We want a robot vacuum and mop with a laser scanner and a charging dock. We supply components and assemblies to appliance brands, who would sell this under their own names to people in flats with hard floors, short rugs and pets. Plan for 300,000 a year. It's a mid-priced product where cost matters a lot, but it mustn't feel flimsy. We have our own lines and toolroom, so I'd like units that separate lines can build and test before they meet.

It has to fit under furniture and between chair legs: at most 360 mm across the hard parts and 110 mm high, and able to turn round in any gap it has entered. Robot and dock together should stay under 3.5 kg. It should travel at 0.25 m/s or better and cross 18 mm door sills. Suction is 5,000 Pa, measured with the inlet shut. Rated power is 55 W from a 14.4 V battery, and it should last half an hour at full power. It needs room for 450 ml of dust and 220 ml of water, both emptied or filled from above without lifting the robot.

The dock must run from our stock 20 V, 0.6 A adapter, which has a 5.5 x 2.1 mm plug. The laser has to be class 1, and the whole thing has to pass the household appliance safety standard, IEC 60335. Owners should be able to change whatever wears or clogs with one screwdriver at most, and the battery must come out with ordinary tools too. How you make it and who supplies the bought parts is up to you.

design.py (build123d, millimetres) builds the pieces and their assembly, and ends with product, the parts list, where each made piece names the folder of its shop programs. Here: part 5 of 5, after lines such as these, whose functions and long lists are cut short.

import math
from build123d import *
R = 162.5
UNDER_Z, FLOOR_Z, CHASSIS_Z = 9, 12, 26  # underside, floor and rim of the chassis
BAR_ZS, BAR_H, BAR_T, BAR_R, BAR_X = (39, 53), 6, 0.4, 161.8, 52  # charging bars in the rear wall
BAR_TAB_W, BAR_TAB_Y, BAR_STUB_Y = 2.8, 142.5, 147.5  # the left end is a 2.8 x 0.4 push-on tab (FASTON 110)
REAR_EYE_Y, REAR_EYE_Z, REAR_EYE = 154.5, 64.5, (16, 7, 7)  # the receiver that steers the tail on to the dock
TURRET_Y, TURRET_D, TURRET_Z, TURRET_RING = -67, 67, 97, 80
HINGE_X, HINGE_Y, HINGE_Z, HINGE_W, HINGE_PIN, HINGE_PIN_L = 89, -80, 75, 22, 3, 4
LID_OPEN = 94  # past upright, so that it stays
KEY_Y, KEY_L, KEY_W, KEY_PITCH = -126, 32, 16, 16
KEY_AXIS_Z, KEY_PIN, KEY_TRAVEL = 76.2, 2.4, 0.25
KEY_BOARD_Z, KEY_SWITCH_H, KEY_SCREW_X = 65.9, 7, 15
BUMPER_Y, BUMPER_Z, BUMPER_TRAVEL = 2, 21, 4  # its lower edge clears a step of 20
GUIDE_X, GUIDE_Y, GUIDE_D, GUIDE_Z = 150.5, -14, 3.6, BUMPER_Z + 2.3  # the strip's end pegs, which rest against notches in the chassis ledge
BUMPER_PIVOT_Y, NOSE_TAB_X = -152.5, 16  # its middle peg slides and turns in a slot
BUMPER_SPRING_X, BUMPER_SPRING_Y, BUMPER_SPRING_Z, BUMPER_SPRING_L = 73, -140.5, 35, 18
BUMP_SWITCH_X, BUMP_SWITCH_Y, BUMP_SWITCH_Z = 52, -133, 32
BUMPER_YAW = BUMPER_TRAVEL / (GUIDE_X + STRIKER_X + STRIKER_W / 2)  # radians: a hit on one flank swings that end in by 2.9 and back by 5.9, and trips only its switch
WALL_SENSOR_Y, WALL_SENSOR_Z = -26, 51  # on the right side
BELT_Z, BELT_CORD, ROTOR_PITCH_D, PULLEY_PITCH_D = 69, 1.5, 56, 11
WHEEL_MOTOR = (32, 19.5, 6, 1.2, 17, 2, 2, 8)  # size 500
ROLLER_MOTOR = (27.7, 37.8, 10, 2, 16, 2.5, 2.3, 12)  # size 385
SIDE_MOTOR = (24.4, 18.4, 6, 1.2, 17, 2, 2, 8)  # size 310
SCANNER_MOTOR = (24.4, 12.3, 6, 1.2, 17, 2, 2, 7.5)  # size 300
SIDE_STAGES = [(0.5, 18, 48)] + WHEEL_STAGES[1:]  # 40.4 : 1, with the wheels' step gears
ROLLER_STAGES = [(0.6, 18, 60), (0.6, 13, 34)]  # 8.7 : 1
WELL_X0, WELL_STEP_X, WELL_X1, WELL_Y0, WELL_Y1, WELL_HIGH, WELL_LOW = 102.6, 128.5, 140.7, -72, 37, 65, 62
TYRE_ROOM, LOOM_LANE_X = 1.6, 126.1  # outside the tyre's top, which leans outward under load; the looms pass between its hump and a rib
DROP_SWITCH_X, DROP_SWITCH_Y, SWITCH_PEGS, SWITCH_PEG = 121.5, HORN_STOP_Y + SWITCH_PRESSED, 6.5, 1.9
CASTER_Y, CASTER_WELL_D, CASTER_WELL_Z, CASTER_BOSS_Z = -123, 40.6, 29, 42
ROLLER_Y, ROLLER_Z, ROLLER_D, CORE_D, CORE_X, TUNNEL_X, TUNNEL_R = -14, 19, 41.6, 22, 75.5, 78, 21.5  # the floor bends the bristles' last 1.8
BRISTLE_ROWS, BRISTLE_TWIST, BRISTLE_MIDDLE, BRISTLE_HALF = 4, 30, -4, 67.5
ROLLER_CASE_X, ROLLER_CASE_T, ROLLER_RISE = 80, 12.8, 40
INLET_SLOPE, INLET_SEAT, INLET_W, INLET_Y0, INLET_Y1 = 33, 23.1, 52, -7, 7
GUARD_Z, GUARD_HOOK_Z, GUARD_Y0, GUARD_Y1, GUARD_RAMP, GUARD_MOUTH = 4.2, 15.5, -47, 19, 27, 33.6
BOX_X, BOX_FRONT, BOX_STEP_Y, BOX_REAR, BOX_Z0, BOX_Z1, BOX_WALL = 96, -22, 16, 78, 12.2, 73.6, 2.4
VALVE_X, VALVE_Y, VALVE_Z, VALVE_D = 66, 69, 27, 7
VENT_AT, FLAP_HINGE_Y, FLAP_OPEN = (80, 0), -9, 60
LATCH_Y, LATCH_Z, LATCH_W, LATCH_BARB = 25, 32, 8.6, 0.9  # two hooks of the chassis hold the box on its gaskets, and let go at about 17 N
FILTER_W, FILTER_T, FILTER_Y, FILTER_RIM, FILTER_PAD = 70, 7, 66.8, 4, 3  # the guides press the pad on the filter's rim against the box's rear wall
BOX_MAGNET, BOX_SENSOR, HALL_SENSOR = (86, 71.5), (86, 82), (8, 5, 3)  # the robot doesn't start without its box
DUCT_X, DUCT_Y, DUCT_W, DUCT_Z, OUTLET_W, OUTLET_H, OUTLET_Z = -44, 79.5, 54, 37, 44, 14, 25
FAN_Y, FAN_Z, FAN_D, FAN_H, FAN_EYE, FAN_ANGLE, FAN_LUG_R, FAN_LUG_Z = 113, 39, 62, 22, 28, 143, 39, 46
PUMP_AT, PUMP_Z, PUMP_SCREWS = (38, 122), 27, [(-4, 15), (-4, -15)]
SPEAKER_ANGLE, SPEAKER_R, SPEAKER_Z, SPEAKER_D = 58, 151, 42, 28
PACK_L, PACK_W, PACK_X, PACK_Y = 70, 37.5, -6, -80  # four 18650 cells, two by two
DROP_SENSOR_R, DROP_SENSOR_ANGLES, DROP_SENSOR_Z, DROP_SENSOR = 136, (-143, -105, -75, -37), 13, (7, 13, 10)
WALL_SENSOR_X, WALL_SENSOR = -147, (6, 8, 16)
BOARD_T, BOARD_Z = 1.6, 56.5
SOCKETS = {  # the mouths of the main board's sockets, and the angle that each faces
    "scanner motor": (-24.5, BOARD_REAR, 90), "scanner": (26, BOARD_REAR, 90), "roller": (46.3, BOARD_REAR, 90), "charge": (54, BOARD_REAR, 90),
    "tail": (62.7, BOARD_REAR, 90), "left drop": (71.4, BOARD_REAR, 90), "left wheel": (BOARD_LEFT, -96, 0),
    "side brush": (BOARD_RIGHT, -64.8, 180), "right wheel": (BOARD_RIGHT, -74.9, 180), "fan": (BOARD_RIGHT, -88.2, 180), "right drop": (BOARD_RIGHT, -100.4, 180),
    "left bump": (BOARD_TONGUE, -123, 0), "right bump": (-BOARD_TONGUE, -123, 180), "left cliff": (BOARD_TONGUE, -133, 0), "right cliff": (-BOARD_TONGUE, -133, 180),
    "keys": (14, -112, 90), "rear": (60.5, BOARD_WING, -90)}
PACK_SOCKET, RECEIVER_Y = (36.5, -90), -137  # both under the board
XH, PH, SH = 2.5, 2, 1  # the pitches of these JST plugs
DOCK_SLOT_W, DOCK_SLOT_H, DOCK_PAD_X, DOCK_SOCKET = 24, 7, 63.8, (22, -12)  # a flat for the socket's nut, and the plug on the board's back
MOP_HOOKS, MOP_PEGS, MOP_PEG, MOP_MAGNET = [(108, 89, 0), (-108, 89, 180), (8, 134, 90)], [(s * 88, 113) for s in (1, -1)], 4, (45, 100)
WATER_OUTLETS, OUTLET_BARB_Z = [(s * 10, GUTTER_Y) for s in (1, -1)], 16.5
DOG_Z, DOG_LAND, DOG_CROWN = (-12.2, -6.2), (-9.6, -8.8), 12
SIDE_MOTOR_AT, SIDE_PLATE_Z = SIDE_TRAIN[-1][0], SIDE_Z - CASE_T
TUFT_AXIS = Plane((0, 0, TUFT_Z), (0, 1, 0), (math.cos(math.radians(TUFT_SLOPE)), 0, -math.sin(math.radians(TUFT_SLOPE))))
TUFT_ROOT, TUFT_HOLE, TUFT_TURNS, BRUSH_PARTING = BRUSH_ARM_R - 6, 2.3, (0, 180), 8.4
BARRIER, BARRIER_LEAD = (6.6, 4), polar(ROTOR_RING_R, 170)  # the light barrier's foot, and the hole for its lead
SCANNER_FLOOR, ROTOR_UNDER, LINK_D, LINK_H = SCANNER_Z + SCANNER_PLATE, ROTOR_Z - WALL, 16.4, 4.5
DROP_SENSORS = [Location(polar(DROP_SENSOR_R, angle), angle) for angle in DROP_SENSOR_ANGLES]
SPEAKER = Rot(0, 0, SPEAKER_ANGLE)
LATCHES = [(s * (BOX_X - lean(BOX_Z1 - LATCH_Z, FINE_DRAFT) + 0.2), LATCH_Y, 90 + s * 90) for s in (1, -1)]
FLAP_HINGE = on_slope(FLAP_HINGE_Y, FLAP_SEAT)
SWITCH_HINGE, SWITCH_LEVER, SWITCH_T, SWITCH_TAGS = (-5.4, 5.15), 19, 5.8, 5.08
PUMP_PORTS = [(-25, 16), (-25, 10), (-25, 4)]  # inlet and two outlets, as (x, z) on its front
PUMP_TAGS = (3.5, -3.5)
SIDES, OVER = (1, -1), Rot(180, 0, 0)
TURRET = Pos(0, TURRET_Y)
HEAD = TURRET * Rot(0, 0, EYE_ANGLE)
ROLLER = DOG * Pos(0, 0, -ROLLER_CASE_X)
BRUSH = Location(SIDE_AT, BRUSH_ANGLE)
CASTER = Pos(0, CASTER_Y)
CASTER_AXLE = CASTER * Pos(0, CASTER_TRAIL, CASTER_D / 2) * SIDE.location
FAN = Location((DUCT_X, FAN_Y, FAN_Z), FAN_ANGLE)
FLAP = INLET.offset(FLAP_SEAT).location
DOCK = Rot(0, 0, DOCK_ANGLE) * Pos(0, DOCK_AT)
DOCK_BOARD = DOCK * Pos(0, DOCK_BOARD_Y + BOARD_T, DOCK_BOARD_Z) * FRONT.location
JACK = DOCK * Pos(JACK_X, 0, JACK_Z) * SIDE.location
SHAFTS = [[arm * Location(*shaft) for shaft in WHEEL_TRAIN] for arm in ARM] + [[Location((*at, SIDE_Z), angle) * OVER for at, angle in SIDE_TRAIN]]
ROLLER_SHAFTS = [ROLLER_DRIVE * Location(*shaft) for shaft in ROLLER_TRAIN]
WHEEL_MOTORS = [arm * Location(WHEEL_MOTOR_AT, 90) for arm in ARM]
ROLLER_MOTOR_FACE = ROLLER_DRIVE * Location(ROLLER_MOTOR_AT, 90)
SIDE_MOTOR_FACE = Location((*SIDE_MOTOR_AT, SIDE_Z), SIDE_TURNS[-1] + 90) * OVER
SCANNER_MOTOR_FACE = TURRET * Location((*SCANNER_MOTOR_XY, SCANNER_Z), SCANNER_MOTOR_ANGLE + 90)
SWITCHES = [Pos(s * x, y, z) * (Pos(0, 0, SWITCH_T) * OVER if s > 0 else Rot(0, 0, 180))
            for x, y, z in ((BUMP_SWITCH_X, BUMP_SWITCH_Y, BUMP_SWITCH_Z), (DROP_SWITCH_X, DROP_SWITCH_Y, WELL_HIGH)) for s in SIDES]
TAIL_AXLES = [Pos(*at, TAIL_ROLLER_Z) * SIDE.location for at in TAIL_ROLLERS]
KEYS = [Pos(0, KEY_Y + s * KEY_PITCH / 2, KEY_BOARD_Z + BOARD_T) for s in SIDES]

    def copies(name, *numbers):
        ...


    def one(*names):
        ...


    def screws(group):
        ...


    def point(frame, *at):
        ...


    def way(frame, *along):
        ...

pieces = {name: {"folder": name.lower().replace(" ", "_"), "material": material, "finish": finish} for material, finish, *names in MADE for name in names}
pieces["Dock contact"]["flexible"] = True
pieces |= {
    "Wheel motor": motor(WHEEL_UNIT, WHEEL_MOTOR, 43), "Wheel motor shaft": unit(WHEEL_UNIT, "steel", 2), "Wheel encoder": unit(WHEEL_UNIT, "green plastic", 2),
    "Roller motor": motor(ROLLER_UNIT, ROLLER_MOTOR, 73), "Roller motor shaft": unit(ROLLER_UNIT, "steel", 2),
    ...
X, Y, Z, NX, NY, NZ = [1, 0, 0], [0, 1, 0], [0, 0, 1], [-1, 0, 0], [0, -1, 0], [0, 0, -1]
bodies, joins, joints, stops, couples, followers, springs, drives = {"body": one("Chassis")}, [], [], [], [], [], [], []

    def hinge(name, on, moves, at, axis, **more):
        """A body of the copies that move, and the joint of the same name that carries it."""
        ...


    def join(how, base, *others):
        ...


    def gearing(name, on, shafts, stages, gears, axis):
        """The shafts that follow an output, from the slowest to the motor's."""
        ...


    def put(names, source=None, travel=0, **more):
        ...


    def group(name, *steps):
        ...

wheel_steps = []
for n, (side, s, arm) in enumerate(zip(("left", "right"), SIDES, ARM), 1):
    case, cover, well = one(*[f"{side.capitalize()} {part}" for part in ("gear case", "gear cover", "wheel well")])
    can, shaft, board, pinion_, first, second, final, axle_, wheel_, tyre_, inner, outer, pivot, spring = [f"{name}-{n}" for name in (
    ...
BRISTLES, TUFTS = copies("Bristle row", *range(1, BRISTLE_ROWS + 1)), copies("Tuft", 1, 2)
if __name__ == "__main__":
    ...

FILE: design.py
    hinge("roller", "body", one("Roller drive gear", "Roller shaft", "Drive dog", "Roller core", "Roller pin") + BRISTLES, point(ROLLER), X)
    gearing("roller", "body", ROLLER_SHAFTS, ROLLER_STAGES, [one("Roller drive gear"), one("Roller step gear"), one("Roller pinion", "Roller motor shaft")], X)
    hinge("side brush", "body", one("Side output gear", "Side brush") + TUFTS + screws("side brush"), point(BRUSH, 0, 0, SIDE_PLATE_Z), Z)
    gearing("side brush", "body", SHAFTS[2], SIDE_STAGES, [one("Side output gear"), ["Second gear-3"], ["First gear-3"], one("Side pinion", "Side motor shaft")], Z)
    hinge("scanner", "body", one("Scanner rotor", "Scanner hood", "Optics", "Light barrier", "Bearing outer ring") + ["Link coil-2"] + screws("hood") + screws("optics"), point(TURRET, 0, 0, BELT_Z), Z)
    hinge("scanner pulley", "body", one("Scanner pulley", "Scanner motor shaft"), point(SCANNER_MOTOR_FACE), Z)
    couples.append({"follows": "scanner pulley", "drive": "scanner", "between": one("Scanner pulley", "Scanner rotor"), "belt": "Scanner belt-1"})
    hinge("fan", "body", one("Impeller"), point(FAN, 0, 0, FAN_H - 4), Z)
    hinge("caster", "body", one("Caster fork", "Caster stem", "Caster axle"), point(CASTER, 0, 0, CASTER_WELL_Z), Z)
    hinge("caster roll", "caster", one("Caster roller"), point(CASTER_AXLE), X)
    for n, side in enumerate(("left", "right"), 1):
        hinge(f"{side} tail roller", "body", [f"Tail roller-{n}"], point(TAIL_AXLES[n - 1]), X)
    drives += [{"joint": "roller", "by": one("Roller motor", "Roller motor shaft"), "rated": 0.059, "peak": 0.35, "speed": 6500},
               {"joint": "side brush", "by": one("Side motor", "Side motor shaft"), "rated": 0.03, "peak": 0.16, "speed": 1180},
               {"joint": "scanner", "by": one("Scanner motor", "Scanner motor shaft"), "rated": 0.003, "peak": 0.009, "speed": 1980},
               {"joint": "fan", "by": one("Fan", "Impeller"), "rated": 0.009, "peak": 0.018, "speed": 186000}]  # it reaches this speed with its inlet shut, and slows to its rated torque with the inlet open
    join("press", "Roller gear case-1", *one("Roller bush", "Roller gear pin"))
    join("press", "Roller motor shaft-1", "Roller pinion-1")
    join("press", "Roller shaft-1", *one("Roller drive gear", "Drive dog"))
    join("press", "Roller core-1", "Roller pin-1", *BRISTLES)
    join("press", "Chassis-1", *copies("Tail axle", 1, 2))
    join("press", "Roller end cap-1", "Small bush-3")
    join("glue", "Brush housing-1", "Inlet gasket-1")
    join("glue", "Roller guard-1", "Guard lip-1")
    join("press", "Side gear case-1", *copies("Gear pin", 5, 6))
    join("press", "Side gear plate-1", "Side bush-1")
    join("press", "Side motor shaft-1", "Side pinion-1")
    join("press", "Side brush-1", *TUFTS)  # each is driven into its hole on a wire staple
    join("press", "Scanner motor shaft-1", "Scanner pulley-1")
    join("glue", "Scanner base-1", "Bearing inner ring-1", "Link coil-1")
    join("glue", "Scanner rotor-1", "Bearing outer ring-1", "Link coil-2", "Light barrier-1")
    join("glue", "Fan duct-1", *one("Duct gasket", "Fan gasket"))
    join("glue", "Fan-1", "Exhaust foam-1")
    join("press", "Caster fork-1", *one("Caster stem", "Caster axle"))

    # Bumper, switches, keys, lid and box
    bodies["bumper"] = one("Bumper", "Bumper strip", "Bumper window") + screws("strip")
    SWING, SWING_AT = round(math.degrees(BUMPER_YAW), 2), round(BUMPER_YAW * GUIDE_X, 2)
    joints.append({"name": "bumper", "type": "turn-slide", "on": "body", "moves": "bumper", "at": [0, BUMPER_PIVOT_Y, GUIDE_Z], "axis": Y, "about": Z,
                   "range": {"slide": [0, BUMPER_TRAVEL], "turn": [-SWING, SWING]}, "after": {"bumper.slide": SWING_AT}})
    stops.append({"joint": "bumper.slide", "at": 0, "between": one("Bumper strip", "Chassis")})
    stops += [{"joint": "bumper.slide", "at": BUMPER_TRAVEL, "between": one("Bumper", other)} for other in ("Chassis", "Top shell")]
    springs += [{"copy": f"Bumper spring-{n}", "from": ["bumper", [s * BUMPER_SPRING_X, BUMPER_SPRING_Y, BUMPER_SPRING_Z]],
                 "to": ["body", [s * BUMPER_SPRING_X, BUMPER_SPRING_Y + BUMPER_SPRING_L, BUMPER_SPRING_Z]]} for n, s in enumerate(SIDES, 1)]
    for n, (name, presser) in enumerate((("left bump", "Bumper"), ("right bump", "Bumper"), ("left drop", "Left gear case"), ("right drop", "Right gear case")), 1):
        hinge(f"{name} switch", "body", [f"Switch lever-{n}"], point(SWITCHES[n - 1], *SWITCH_HINGE, SWITCH_T / 2), way(SWITCHES[n - 1], 0, 0, -1), range=[0, SWITCH_LEVER])
        followers.append({"joint": f"{name} switch", "between": [f"Switch lever-{n}", f"{presser}-1"], "toward": -1})
    KEY_ROCK = round(math.degrees(2 * KEY_TRAVEL / KEY_PITCH), 1)
    hinge("keys", "body", one("Key cap"), [0, KEY_Y, KEY_AXIS_Z], X, range=[-KEY_ROCK, KEY_ROCK], holds_by="hand")  # the two switches' own springs centre it
    for n, name in enumerate(("home key", "power key"), 1):
        bodies[name] = [f"Key button-{n}"]
        joints.append({"name": name, "type": "slide", "on": "body", "moves": name, "at": point(KEYS[n - 1], 0, 0, 3), "axis": NZ, "range": [0, KEY_TRAVEL]})
        followers.append({"joint": name, "between": [f"Key button-{n}", "Key cap-1"], "toward": -1})
    hinge("lid", "body", ["Lid-1", "Magnet-2"], [0, HINGE_Y, HINGE_Z], X, range=[0, LID_OPEN], holds_by="hand")
    stops += [{"joint": "lid", "at": at, "between": one("Lid", "Top shell")} for at in (0, LID_OPEN)]
    bodies["box"] = one("Box", "Tank lid", "Box cover", "Cover seal", "Inlet flap", "Fill plug", "Tank vent", "Filter", "Filter pad", "Tank valve") + ["Magnet-3"]  # cover, filter and plug come off once it is out
    joints.append({"name": "box", "type": "slide", "on": "body", "moves": "box", "at": [0, (BOX_FRONT + BOX_REAR) / 2, BOX_Z1], "axis": Z, "range": [0, 80], "comes_out": True, "holds_by": "hand", "after": {"lid": LID_OPEN}})  # seated, the two latches hold it
    limbs = [{"name": "flap", "of": "Inlet flap-1", "box": [[-INLET_W, FLAP_HINGE, -1], [INLET_W, FLAP_HINGE + 30, 2]], "at": point(FLAP, 0, FLAP_HINGE, 0.25), "axis": X, "range": [0, FLAP_OPEN]}]
    for side, s, (x, y, _) in zip(("left", "right"), SIDES, LATCHES):
        limbs.append({"name": f"{side} latch", "of": "Chassis-1", "box": [[x - 3, y - LATCH_W / 2 - 1, FLOOR_Z + 1], [x + 3, y + LATCH_W / 2 + 1, LATCH_Z + 4]], "at": [x + s, y, FLOOR_Z + 1], "axis": [0, s, 0], "range": [0, 5]})
        followers.append({"joint": f"{side} latch", "between": [f"{side} latch", "Box-1"], "toward": -1})
    DROP_COPIES, BARS, CONTACTS, FEET, TAPES = copies("Drop sensor", 1, 2, 3, 4), copies("Charging bar", 1, 2), copies("Dock contact", 1, 2), copies("Dock foot", 1, 2, 3, 4), copies("Hook tape", 1, 2)
    bodies["dock"] = one("Dock shell", "Dock window", "Dock base", "Dock board", "Dock baffle", "Supply socket", "Socket nut") + CONTACTS + FEET + screws("dock") + screws("dock board")
    joints.append({"name": "dock", "type": "slide", "on": "body", "moves": "dock", "at": point(DOCK), "axis": Y, "range": [0, 250], "loose": True})  # no guide joins them: it stands against a wall, and the robot drives off
    join("weld", "Bumper-1", "Bumper window-1")  # all three welds are ultrasonic, and are drawn with their ridges melted down
    join("glue", "Chassis-1", *copies("Switch", 1, 2), *DROP_COPIES, *copies("Hall sensor", 1, 2), *one("Wall sensor", "Water connector", "Speaker", "Rear receiver"))  # pegs and pockets locate them
    join("snap", "Chassis-1", *one("Roller guard", "Mop plate"))  # the guard's latches are pressed back; the mop's hooks let go at about 9 N each
    join("snap", "Top shell-1", "Front panel-1")
    join("snap", "Top shell-1", *BARS)
    join("glue", "Mop plate-1", *TAPES)
    join("sew", "Mop cloth-1", "Mop bead-1", *TAPES)  # of the tapes only the loops are sewn on, and the cloth peels off the hooks
    for n, holder in enumerate(one("Top shell", "Lid", "Box", "Mop plate"), 1):
        join("glue", holder, f"Magnet-{n}")
    join("glue", "Filter-1", "Filter pad-1")
    join("glue", "Dock board-1", "Dock baffle-1")  # two pegs locate it
    join("glue", "Battery-1", "Battery pad-1")
    join("solder", "Main board-1", "Dock receiver-1")
    join("solder", "Key board-1", *copies("Key switch", 1, 2))
    join("weld", "Box-1", "Tank lid-1")
    join("snap", "Box-1", *one("Tank valve", "Box cover"))
    join("glue", "Box-1", "Inlet flap-1")
    join("glue", "Tank lid-1", "Tank vent-1")
    join("press", "Box-1", "Cover seal-1")
    join("press", "Box cover-1", "Cover seal-1")
    join("press", "Tank lid-1", "Fill plug-1")
    join("weld", "Dock shell-1", "Dock window-1")
    join("solder", "Dock board-1", *CONTACTS)
    join("glue", "Dock base-1", *FEET)

    DOCK_FRONT, DOCK_BACK, DOCK_LEFT, DOCK_RIGHT = way(DOCK, 0, -1, 0), way(DOCK, 0, 1, 0), way(DOCK, 1, 0, 0), way(DOCK, -1, 0, 0)
    order = [
        put("Chassis-1"),
        put(copies("Tail roller", 1, 2), NZ, 12), put("Tail axle-1", X, 50), put("Tail axle-2", NX, 50),
        put(DROP_COPIES + copies("Hall sensor", 1, 2) + one("Wall sensor", "Water connector", "Rear receiver"), Z, 50), put("Speaker-1", way(SPEAKER, -1, 0, 0), 8),
        put(one("Switch", "Switch lever"), Z, 30), put(["Switch-2", "Switch lever-2"], Z, 30),
        group("side plate", put("Side gear plate-1"), put("Side bush-1", Z, 10)),
        group("side drive", put("Side gear case-1"), put(one("Side motor", "Side motor shaft"), Z, 10), put(screws("side motor"), NZ, 18), put("Side pinion-1", NZ, 15), put(copies("Gear pin", 5, 6), NZ, 18),
              put("Side output gear-1", NZ, 15), put("First gear-3", NZ, 16), put("Second gear-3", NZ, 16), put("@side plate", NZ, 18)),
        put("@side drive", Z, 50), put(screws("side drive"), Z, 40),
        group("roller drive", put("Roller gear case-1"), put(one("Roller bush", "Roller gear pin"), X, 18), put(one("Roller motor", "Roller motor shaft"), NX, 14), put(screws("roller motor"), X, 15)),
        group("roller shaft", put("Roller drive gear-1"), put("Roller shaft-1", X, 22)),
        group("end cap", put("Roller end cap-1"), put("Small bush-3", X, 6)),
        group("roller", put("Roller core-1"), *[put(name, way(ROLLER * Rot(0, 0, k * 360 / BRISTLE_ROWS), 1, 0, 0), 12) for k, name in enumerate(BRISTLES)],
              put("@end cap", NX, 8), put("Roller pin-1", NX, 22)),
        group("roller unit", put("Brush housing-1"), put("@roller drive", X, 45), put(screws("roller drive"), NX, 8), put("@roller shaft", X, 28), put("Drive dog-1", path=[[-8, 0, 0], [-8, 0, -25]]),
              put("Roller step gear-1", X, 12), put("Roller pinion-1", X, 8), put("Roller gear cover-1", X, 5), put(screws("roller case"), X, 12), put("Inlet gasket-1", Z, 10)),
        put("@roller unit", Z, 60), put(screws("housing"), Z, 40),
        *wheel_steps, put(screws("wells"), Z, 45),
        group("duct", put("Fan duct-1"), put("Duct gasket-1", NY, 5), put("Fan gasket-1", Z, 5)),
        put("@duct", Z, 50), put(screws("duct"), NZ, 13),
        group("fan", put(one("Fan", "Impeller", "Fan board")), put("Exhaust foam-1", way(FAN, 1, 0, 0), 6)),
        put("@fan", Z, 30), put(screws("fan"), Z, 25), put("Pump-1", Z, 45), put(screws("pump"), Z, 45),
        group("main board", put("Main board-1"), put("Dock receiver-1", NZ, 5)),
        put("@main board", Z, 20), put(screws("main board"), Z, 15), put(copies("Bumper spring", 1, 2), Z, 30),
        group("head", put("Scanner rotor-1"), put("Optics-1", Z, 5), put(screws("optics"), NZ, 12), put("Scanner hood-1", Z, 18), put(screws("hood"), NZ, 16), put(["Link coil-2", "Light barrier-1"], NZ, 10),
              put(one("Bearing inner ring", "Bearing outer ring"), NZ, 10)),
        group("scanner", put("Scanner base-1"), put("Link coil-1", Z, 10), put("Link board-1", NZ, 8), put(screws("link board"), NZ, 8), put(one("Scanner motor", "Scanner motor shaft"), NZ, 10), put(screws("scanner motor"), Z, 8), put("Scanner pulley-1", Z, 8),
              put("@head", Z, 10), put("Scanner belt-1", in_place="wound")),  # the endless belt is stretched over head and pulley
        group("key board", put("Key board-1"), put(one("Key switch", "Key button"), Z, 5), put(["Key switch-2", "Key button-2"], Z, 5)),
        group("top", put("Top shell-1"), put("Magnet-1", Z, 12), put(BARS, Y, 22), put("@key board", NZ, 55), put(screws("key board"), NZ, 50), put("@scanner", NZ, 75), put(screws("scanner"), NZ, 50)),
        put("@top", Z, 60), put(screws("shell"), NZ, 60), put("Turret guard-1", Z, 25), put(screws("turret guard"), Z, 28),
        group("bumper", put("Bumper-1"), put("Bumper window-1", Y, 12)),
        put("@bumper", NY, 170), put("Bumper strip-1", NZ, 20), put(screws("strip"), NZ, 25),
        group("caster", put("Caster fork-1"), put("Caster stem-1", NZ, 40), put("Caster roller-1", NZ, 22), put("Caster axle-1", X, 32)),
        put("@caster", NZ, 40),  # the bottom cover holds it
        group("pack", put("Battery-1"), put("Battery pad-1", Z, 5)),
        put("@pack", NZ, 45), put("Bottom cover-1", NZ, 12), put(screws("bottom cover"), NZ, 12),
        put("@roller", turn={"at": [ROLLER_CASE_X + sum(DOG_LAND) / 2, ROLLER_Y, ROLLER_Z], "axis": Y, "angle": -8}, path=[[-9, 0, -1.3], [-9, 0, -45]]),
        group("guard", put("Roller guard-1"), put("Guard lip-1", NZ, 5)), put("@guard", NZ, 22),
        group("side brush", put("Side brush-1"), *[put(name, way(BRUSH * Rot(0, 0, turn) * TUFT_AXIS.location, 0, 0, 1), 14) for name, turn in zip(TUFTS, TUFT_TURNS)]),
        put("@side brush", NZ, 15), put(screws("side brush"), NZ, 15),
        group("cloth", put("Mop cloth-1"), put("Mop bead-1", Z, 5)),
        group("mop", put("Mop plate-1"), put("Magnet-4", Z, 18), put(TAPES, NZ, 5), put("@cloth", X, 290)), put("@mop", NZ, 20),
        group("filter", put("Filter-1"), put("Filter pad-1", Y, 5)),
        group("lid", put("Lid-1"), put("Magnet-2", NZ, 5)),
        group("box cover", put("Box cover-1"), put("Cover seal-1", NZ, 20)),
        group("box", put("Box-1"), put("Tank valve-1", NZ, 28), put("Magnet-3", NZ, 5), put("Tank lid-1", Z, 6), put("Tank vent-1", Z, 5), put("Fill plug-1", Z, 8), put("Inlet flap-1", Z, 40), put("@filter", Z, 65),
              put("@box cover", Z, 20)),
        put("@box", Z, 75), put("Key cap-1", Z, 10), put("@lid", Z, 40), put("Front panel-1", Z, 35),
        group("dock board", put("Dock board-1"), put(CONTACTS + one("Dock baffle"), DOCK_FRONT, 5)),
        group("dock front", put("Dock window-1"), put("@dock board", DOCK_BACK, 25), put(screws("dock board"), DOCK_BACK, 16)),
        group("dock", put("Dock shell-1"), put("Supply socket-1", DOCK_LEFT, 20), put("Socket nut-1", DOCK_RIGHT, 16), put("@dock front", DOCK_FRONT, 30), put("Dock base-1", NZ, 75), put(screws("dock"), NZ, 84),
              put(FEET, NZ, 5)),
        put("@dock", Y, 30),
    ]

    def loom(d, finishes, *corners, starts=None, twist=None, ends=None, on="body", to=None):
        """Wires side by side through corners, each rounded to 3.5 diameters; the first wire lies toward a plug's contact 1.
        starts: their contacts. twist: the leg on which they turn over. ends: their own last points, which lie on the body named by to."""
        corners, count = [Vector(at) for at in corners], len(finishes)
        ways = [(b - a).normalized() for a, b in zip(corners, corners[1:])]
        side = (Vector(0, 0, 1) if abs(ways[0].Z) < 0.9 else Vector(0, 1, 0)).cross(ways[0]).normalized()
        points = [(corners[0], ways[0], side)]
        for leg, (at, before, after) in enumerate(zip(corners[1:], ways, ways[1:])):
            if leg == twist:
                points.append(((corners[leg] + at) / 2, before, side.cross(before)))
                side = -side
            turn, about = before.get_angle(after), before.cross(after).normalized()
            reach = d * (3.5 + (count - 1) / 2 * side.cross(about).length) * math.tan(math.radians(turn) / 2)
            points.append((at - before * reach, before, side))
            side = side.rotate(Axis((0, 0, 0), about), turn)
            points.append((at + after * reach, after, side))
        points.append((corners[-1], ways[-1], side))
        ends = ends and sorted(ends, key=lambda at: round(Vector(at).dot(side), 2))
        wires = []
        for k, finish in enumerate(finishes):
            through = [[on, [round(v, 2) for v in at + across * d * (k - (count - 1) / 2)], [round(v, 3) for v in along]] for at, along, across in points]
            if starts:
                through[0][1] = [round(v, 2) for v in corners[0] + points[0][2] * starts[k]]
            through[-1][:2] = to or on, list(ends[k]) if ends else through[-1][1]
            wires.append({"d": d, "finish": finish, "through": through})
        return wires

    def plug(name, out, aside=0, deep=2):
        """From a socket of the main board straight out to the first corner."""
        x, y, facing = SOCKETS[name]
        return [point(Location((x, y, PLUG_Z), facing), along, aside, 0) for along in (-deep, out)]

    def contacts(pitch, count, *numbers):
        """How far a plug's contacts lie from its middle. A sheathed cable leaves from the middle of those that it serves."""
        return [(n - (count + 1) / 2) * pitch for n in numbers]

    def terminals(face, size):
        return [point(face, x, 0, -size[1] - 1.4) for x in (size[0] / 3, -size[0] / 3)]

    def over_well(s, z):
        """Past the bay's corner, along the wheel well's roof and round the top shell's ribs."""
        return [(s * x, y, z) for x, y in ((108, -28), (LOOM_LANE_X, -19), (LOOM_LANE_X, 20), (143, 46), (131, 72))]

    def by_spring(z):
        """Under the lid's hinge, and along the left wheel well's roof outside the spring."""
        return [(108, -101, z - 12), (129, -78, z), (140.2, -58, z), (140.2, 22, z), (143.5, 46, z)]

    RED, LEAD, SHEATH, TUBE = ["red plastic"], ["black plastic"], ["grey plastic"], ["clear"]
    PAIR = RED + LEAD
    PLUG_Z, ROOF_Z = BOARD_Z + BOARD_T + 2.1, WELL_HIGH + 2.9
    ENCODERS = [[point(at, x, y, -WHEEL_MOTOR[1] - 4.75) for x, y in ((0, -41), (0, -9.5), (-3, -9.5), (3, -9.5))] for at in WHEEL_MOTORS]
    ROLLER_TAGS, SIDE_TAGS, SCANNER_TAGS = terminals(ROLLER_MOTOR_FACE, ROLLER_MOTOR), terminals(SIDE_MOTOR_FACE, SIDE_MOTOR), terminals(SCANNER_MOTOR_FACE, SCANNER_MOTOR)
    PUMP_IN, *PUMP_OUT = [(PUMP_AT[0] + x, PUMP_AT[1] - 16, PUMP_Z + z) for x, z in PUMP_PORTS]

    WALL_SENSOR_TOP = (WALL_SENSOR_X, WALL_SENSOR_Y, WALL_SENSOR_Z + WALL_SENSOR[2] / 2)
    BOX_HALL, MOP_HALL, (KEYS_X, KEYS_Y, _) = (BOX_SENSOR[0] + 2, BOX_SENSOR[1] + 1.2, FLOOR_Z + HALL_SENSOR[2]), (*MOP_MAGNET, FLOOR_Z + HALL_SENSOR[2]), SOCKETS["keys"]
    WHEEL_CONTACTS, KEY_CONTACTS = contacts(PH, 5, 1, 2, 4), contacts(SH, 4, 1, 2.5, 4)
    DROP_TAGS = {s: [(s * (DROP_SWITCH_X - x), DROP_SWITCH_Y + 5, ROOF_Z) for x in (0, SWITCH_TAGS)] for s in SIDES}
    above = lambda at, z: (at[0], at[1], z)

    # The dock's mains adapter is a bought, double-insulated unit with its own fuse, and is left out
    # Rails. Dock: 20 V 0.6 A from the adapter, through the dock board's 1 A fuse and its contacts to the two bars and the BQ24650 charger (socket "charge"), which feeds the pack ahead of the main switch.
    #   Battery: 14.4 V, 3.8 A at full power, behind the pack's protection, a slow 8 A fuse and the main switch, a P-FET that the power key turns on and the controller holds.
    #   5 V: TPS5430 from the battery or the dock, 3 A. 3.3 V: AMS1117 from 5 V, 0.6 A.
    # Wheels: a DRV8870 each, limited to 1.5 A, and the Hall encoder to a counter input, in one loom ("left wheel", "right wheel"). The driver brakes by shorting the motor.
    # Roller (0.7 A): a DRV8870, limited to 3.3 A, with a shunt for jams ("roller").
    # Side brush (0.15 A, with a shunt for jams and a self-resetting fuse) on 14.4 V, pump and scanner motor on 5 V: an AO3400A and a diode each ("side brush", "tail", "scanner motor").
    # Fan: 14.4 V 2.1 A to its own driver, with PWM and speed lines ("fan"). Scanner: switched 5 V and a serial line to the link board ("scanner"); coils and a light link cross its joint.
    # Drop and wall sensors: 3.3 V, analogue inputs ("left cliff", "right cliff", "right drop"). Bump and wheel switches: inputs with pull-ups. Speaker: PAM8302 ("tail").
    # Rear receiver, and the Hall sensors of box and mop: 3.3 V, inputs ("rear").
    # Stop: a key ("keys"), a dropped wheel, a floor edge, a missing box or the watchdog turns every driver off; the robot has no emergency button.
    cables = [
        # the pack's lead is long enough to be plugged in with the pack outside, and is then folded in beside it
        *loom(1.6, 2 * RED + SHEATH + 2 * LEAD, (PACK_X + PACK_L / 2 - 2, PACK_Y + 12, 15.5), *[(PACK_SOCKET[0], PACK_Y + y, z) for y, z in ((12, 15.5), (-17, 15.5), (-17, 27), (17, 27), (17, 38.5))],
              above(PACK_SOCKET, 38.5), above(PACK_SOCKET, BOARD_Z - 0.5), ends=[(PACK_SOCKET[0], PACK_SOCKET[1] + y, BOARD_Z - 0.5) for y in contacts(XH, 5, 1, 2, 3, 4, 5)]),
        *loom(1.4, PAIR + SHEATH, *plug("left wheel", 10), above(ENCODERS[0][0], 55), ENCODERS[0][1], starts=WHEEL_CONTACTS, ends=ENCODERS[0][1:], to="left arm"),
        *loom(1.4, PAIR + SHEATH, *plug("right wheel", 10), (-76, -93, 53.5), *ENCODERS[1][:2], starts=WHEEL_CONTACTS, ends=ENCODERS[1][1:], to="right arm"),
        *loom(1.2, LEAD, *plug("roller", 6, XH / 2, 7), above(ROLLER_TAGS[0], PLUG_Z), ROLLER_TAGS[0]),
        *loom(1.2, RED, *plug("roller", 13, -XH / 2, 7), above(ROLLER_TAGS[1], PLUG_Z), ROLLER_TAGS[1]),
        *loom(1.2, LEAD, *plug("side brush", 15, PH / 2), SIDE_TAGS[0]),
        *loom(1.2, RED, *plug("side brush", 8, -PH / 2), SIDE_TAGS[1]),
        # the scanner's and the keys' leads have service loops: they are plugged in with the top shell held 80 above its seat
        *loom(1, LEAD, *plug("scanner motor", 5, 0.6), (-25.1, -56, 28), (6, -56, 28), (6, -56, 37), above(SCANNER_TAGS[0], 37), SCANNER_TAGS[0]),
        *loom(1, RED, *plug("scanner motor", 8, -0.6), (-23.9, -53, 30), (3, -48, 30), (3, -48, 40), above(SCANNER_TAGS[1], 40), SCANNER_TAGS[1]),
        *loom(1, PAIR + SHEATH, *plug("scanner", 6), (26, -55, 28), (26, -46, 28), (26, -46, 53), (26, -37, 53), (26, -37, 38), (33, -30, 44), (33, TURRET_Y + 28, 61.2), (18, TURRET_Y + 28, 61.2),
              starts=contacts(SH, 6, 1.5, 3, 4.5)),
        *loom(0.7, PAIR, (0, TURRET_Y + 1.7, SCANNER_FLOOR + 2), (0, TURRET_Y + 1.7, 61.2), (0, TURRET_Y + 22.5, 61.2)),
        *loom(0.7, PAIR, *[point(HEAD, *at) for at in ((-1.5, 0, ROTOR_UNDER - 2), (-1.5, 0, 82), (3, 0, 82))], on="scanner"),
        *loom(0.7, PAIR, *[point(HEAD, *at) for at in ((BARRIER_LEAD[0], 2.4, ROTOR_UNDER - 6), (*BARRIER_LEAD, ROTOR_UNDER - 1), (*BARRIER_LEAD, 82), (3, 6, 82))], on="scanner"),
        *loom(1, RED + SHEATH + LEAD, *[(x, y, z + BOARD_T + 1.5) for x, y, z in ((KEYS_X, KEYS_Y - 2, BOARD_Z), (KEYS_X, KEYS_Y + 8, BOARD_Z), (30, -94, KEY_BOARD_Z - 1), (72, -92, KEY_BOARD_Z), (72, -104, KEY_BOARD_Z),
                                                                                  (KEYS_X, KEYS_Y + 8, KEY_BOARD_Z), (KEYS_X, KEYS_Y - 2, KEY_BOARD_Z))],
              starts=KEY_CONTACTS, twist=4, ends=[(KEYS_X - x, KEYS_Y - 2, KEY_BOARD_Z + BOARD_T + 1.5) for x in KEY_CONTACTS]),
        *loom(1.6, SHEATH, *plug("rear", 8, 1.5), *by_spring(65), (131, 76, 69.5), (104, 90, 69.8), (84, 96, 68), (73, 124, 66), (46, 144, REAR_EYE_Z), (20, REAR_EYE_Y - 2, REAR_EYE_Z), (REAR_EYE[0] / 2, REAR_EYE_Y - 1, REAR_EYE_Z)),
        *loom(1.6, SHEATH, *plug("rear", 11, -1.5), *by_spring(63.2), (132, 74, 44), (104, 86, 36), above(BOX_HALL, 30), BOX_HALL),
        *loom(0.7, PAIR + SHEATH, *[(x - 4, y, z) for x, y, z in (BOX_HALL, (BOX_HALL[0], BOX_HALL[1] + 2, 22), (80, 102, 22))], above(MOP_HALL, 22), MOP_HALL),
        *loom(1.3, PAIR + SHEATH, *plug("fan", 9), (-76, -94.5, PLUG_Z), (-104, -94.5, PLUG_Z), (-104, -74, ROOF_Z), (-104, -35, ROOF_Z), *over_well(-1, ROOF_Z)[1:], (-102, 88, ROOF_Z), point(FAN, 0, 32, FAN_H + 3.3), point(FAN, 0, 14, FAN_H + 3.3),
              starts=contacts(XH, 4, 1, 2, 3.5)),
        *loom(1.6, SHEATH, *plug("right drop", 53, 1.6), (-120, -92, 62), (-125, -76, ROOF_Z), (-138, -69, 66.5), above(WALL_SENSOR_TOP, 66.5), WALL_SENSOR_TOP),
        *loom(1, PAIR, *plug("right drop", 53, -1.2), (-109, -83, PLUG_Z), (-109, -74, ROOF_Z), (-109, -32, ROOF_Z), DROP_TAGS[-1][0], ends=DROP_TAGS[-1]),
        *loom(1, PAIR, *plug("left drop", 14), (94, -34, ROOF_Z), (107, -31.2, ROOF_Z), DROP_TAGS[1][0], ends=DROP_TAGS[1]),
        *loom(1.3, RED, *plug("charge", 26, -PH / 2), (90, -28, 70.5), *over_well(1, 70.5), (104, 88, 67), (84, 94, 62), (70, 131, BAR_ZS[1]), (BAR_X, 135, BAR_ZS[1]), (BAR_X, BAR_TAB_Y + 1, BAR_ZS[1])),
        *loom(1.3, LEAD, *plug("charge", 29, PH / 2), (90, -29, 69.1), *over_well(1, 69.1), (104, 88, 64), (81, 93, 57), (67, 134, 43), (BAR_X, 136, BAR_ZS[0]), (BAR_X, BAR_TAB_Y + 1, BAR_ZS[0])),
        *loom(1, PAIR, *plug("tail", 23, 1.3), (90, -30, 67.7), *over_well(1, 67.7), (104, 88, 61), (85, 94, 54), point(SPEAKER, SPEAKER_R - 14, -3, 49), point(SPEAKER, SPEAKER_R - 4.5, 0, SPEAKER_Z + 3)),
        *loom(1, PAIR, *plug("tail", 19, -1.3), (90, -31, 66.3), *over_well(1, 66.3), (104, 88, 57), (82, 92, 44), (78, PUMP_AT[1], PUMP_Z + 11), (PUMP_AT[0] + 23.5, PUMP_AT[1], PUMP_Z + 11),
              ends=[(PUMP_AT[0] + 23.5, PUMP_AT[1] + y, PUMP_Z + 11) for y in PUMP_TAGS]),
        *loom(1.2, PAIR, point(JACK, 0, 0, -16), point(JACK, 0, 0, -23), *[point(DOCK_BOARD, *DOCK_SOCKET, z) for z in (-12, -2)],
              ends=[point(DOCK_BOARD, DOCK_SOCKET[0] + x, DOCK_SOCKET[1], -2) for x in contacts(PH, 2, 1, 2)], on="dock"),
        *loom(4, TUBE, *[(VALVE_X, VALVE_Y - y, z) for y, z in ((0, VALVE_Z + 10), (0, VALVE_Z + 26), (30, VALVE_Z + 26), (30, BOX_Z0 + BOX_WALL + 1.5))], on="box"),  # the dip tube
        *loom(4, TUBE, (VALVE_X, VALVE_Y + 10, FLOOR_Z + 7.5), (VALVE_X, 93.5, FLOOR_Z + 7.5), (PUMP_IN[0], 91.5, PUMP_IN[2]), PUMP_IN),
        *loom(4, TUBE, PUMP_OUT[0], (PUMP_OUT[0][0], 95.8, PUMP_OUT[0][2]), above(WATER_OUTLETS[1], PUMP_OUT[0][2]), above(WATER_OUTLETS[1], OUTLET_BARB_Z)),
        *loom(4, TUBE, PUMP_OUT[1], above(WATER_OUTLETS[0], PUMP_OUT[1][2]), above(WATER_OUTLETS[0], OUTLET_BARB_Z)),
    ]
    for side, s, sensors in (("left", 1, DROP_SENSORS[2:]), ("right", -1, DROP_SENSORS[1::-1])):
        front, flank = [point(at, 0, 0, DROP_SENSOR_Z + DROP_SENSOR[2]) for at in sensors]
        tags = [(s * BUMP_SWITCH_X - s * x, BUMP_SWITCH_Y + 4.5, BUMP_SWITCH_Z + 3) for x in (0, SWITCH_TAGS)]
        cables += loom(1.6, SHEATH, *plug(f"{side} cliff", 5, -1.3 * s), (s * 43.5, -134, 48), above(front, 36), front)
        cables += loom(1.6, SHEATH, *plug(f"{side} cliff", 17, 1.3 * s), (s * 88, -110, 48), above(flank, 48), flank)
        cables += loom(1, PAIR, *plug(f"{side} bump", 10.5), (s * 49.5, -128.5, 51), (s * 49.5, -128.5, BUMP_SWITCH_Z + 3), ends=tags)

    running = lambda turns: {"scanner": 540 * turns, "fan": 1440 * turns, "roller": 720 * turns, "side brush": 360 * turns}
    product = {
        "name": "Robot vacuum and mop with laser scanner and charging dock",
        "yearly": 300000,
        "pieces": pieces, "bodies": bodies, "joins": joins, "joints": joints, "stops": stops, "couples": couples, "limbs": limbs, "followers": followers, "springs": springs, "drives": drives,
        "rolls": {"along": NY, "wheels": [["left wheel", "Tyre-1"], ["right wheel", "Tyre-2"], ["caster roll", "Caster roller-1"]]},
        "cables": cables, "order": order,
        "bends": [[name, other] for name in TUFTS for other in ("Tyre-2", "Wheel-2")],
        "show": [
            {"move": {"keys": KEY_ROCK}, "seconds": 0.3},
            {"move": {"keys": 0, **running(0.5)}, "seconds": 0.5},
            {"move": {"roll": 220, "dock": 220, **running(3)}, "seconds": 2.5, "steady": True},
            {"move": {"bumper.slide": SWING_AT, "bumper.turn": SWING, **running(3.25)}, "seconds": 0.3, "steady": True},
            {"move": {"bumper.slide": BUMPER_TRAVEL, "bumper.turn": 0, **running(3.5)}, "seconds": 0.3, "steady": True},
            {"move": {"roll": 120, "dock": 120, "bumper.slide": 0, **running(4)}, "seconds": 1},
            {"move": {"lid": LID_OPEN}, "seconds": 0.9},
            {"move": {"box": 75}, "seconds": 0.9},
        ],
        "carries": [{"on": ["Box-1"], "newtons": 4}],
        "spec": {"size": [2 * R, None, TURRET_Z], "grams": 3150, "volts": 14.4, "watts": 55,  # the mass is an estimate: 3.0 kg, and 0.15 for the dock
                 "flows": [{"of": "air", "bar": 0.05, "in": [0, ROLLER_Y, GUARD_Z], "out": [DUCT_X, FILTER_Y - 3, OUTLET_Z], "open": {"flap": FLAP_OPEN}, "bore": 6},  # from the floor to the filter
                           {"of": "air", "bar": 0.05, "in": [DUCT_X, FILTER_Y + FILTER_T + 2, OUTLET_Z], "out": [DUCT_X, FAN_Y, FAN_Z - 1], "bore": 10}]},  # and from it to the fan
    }
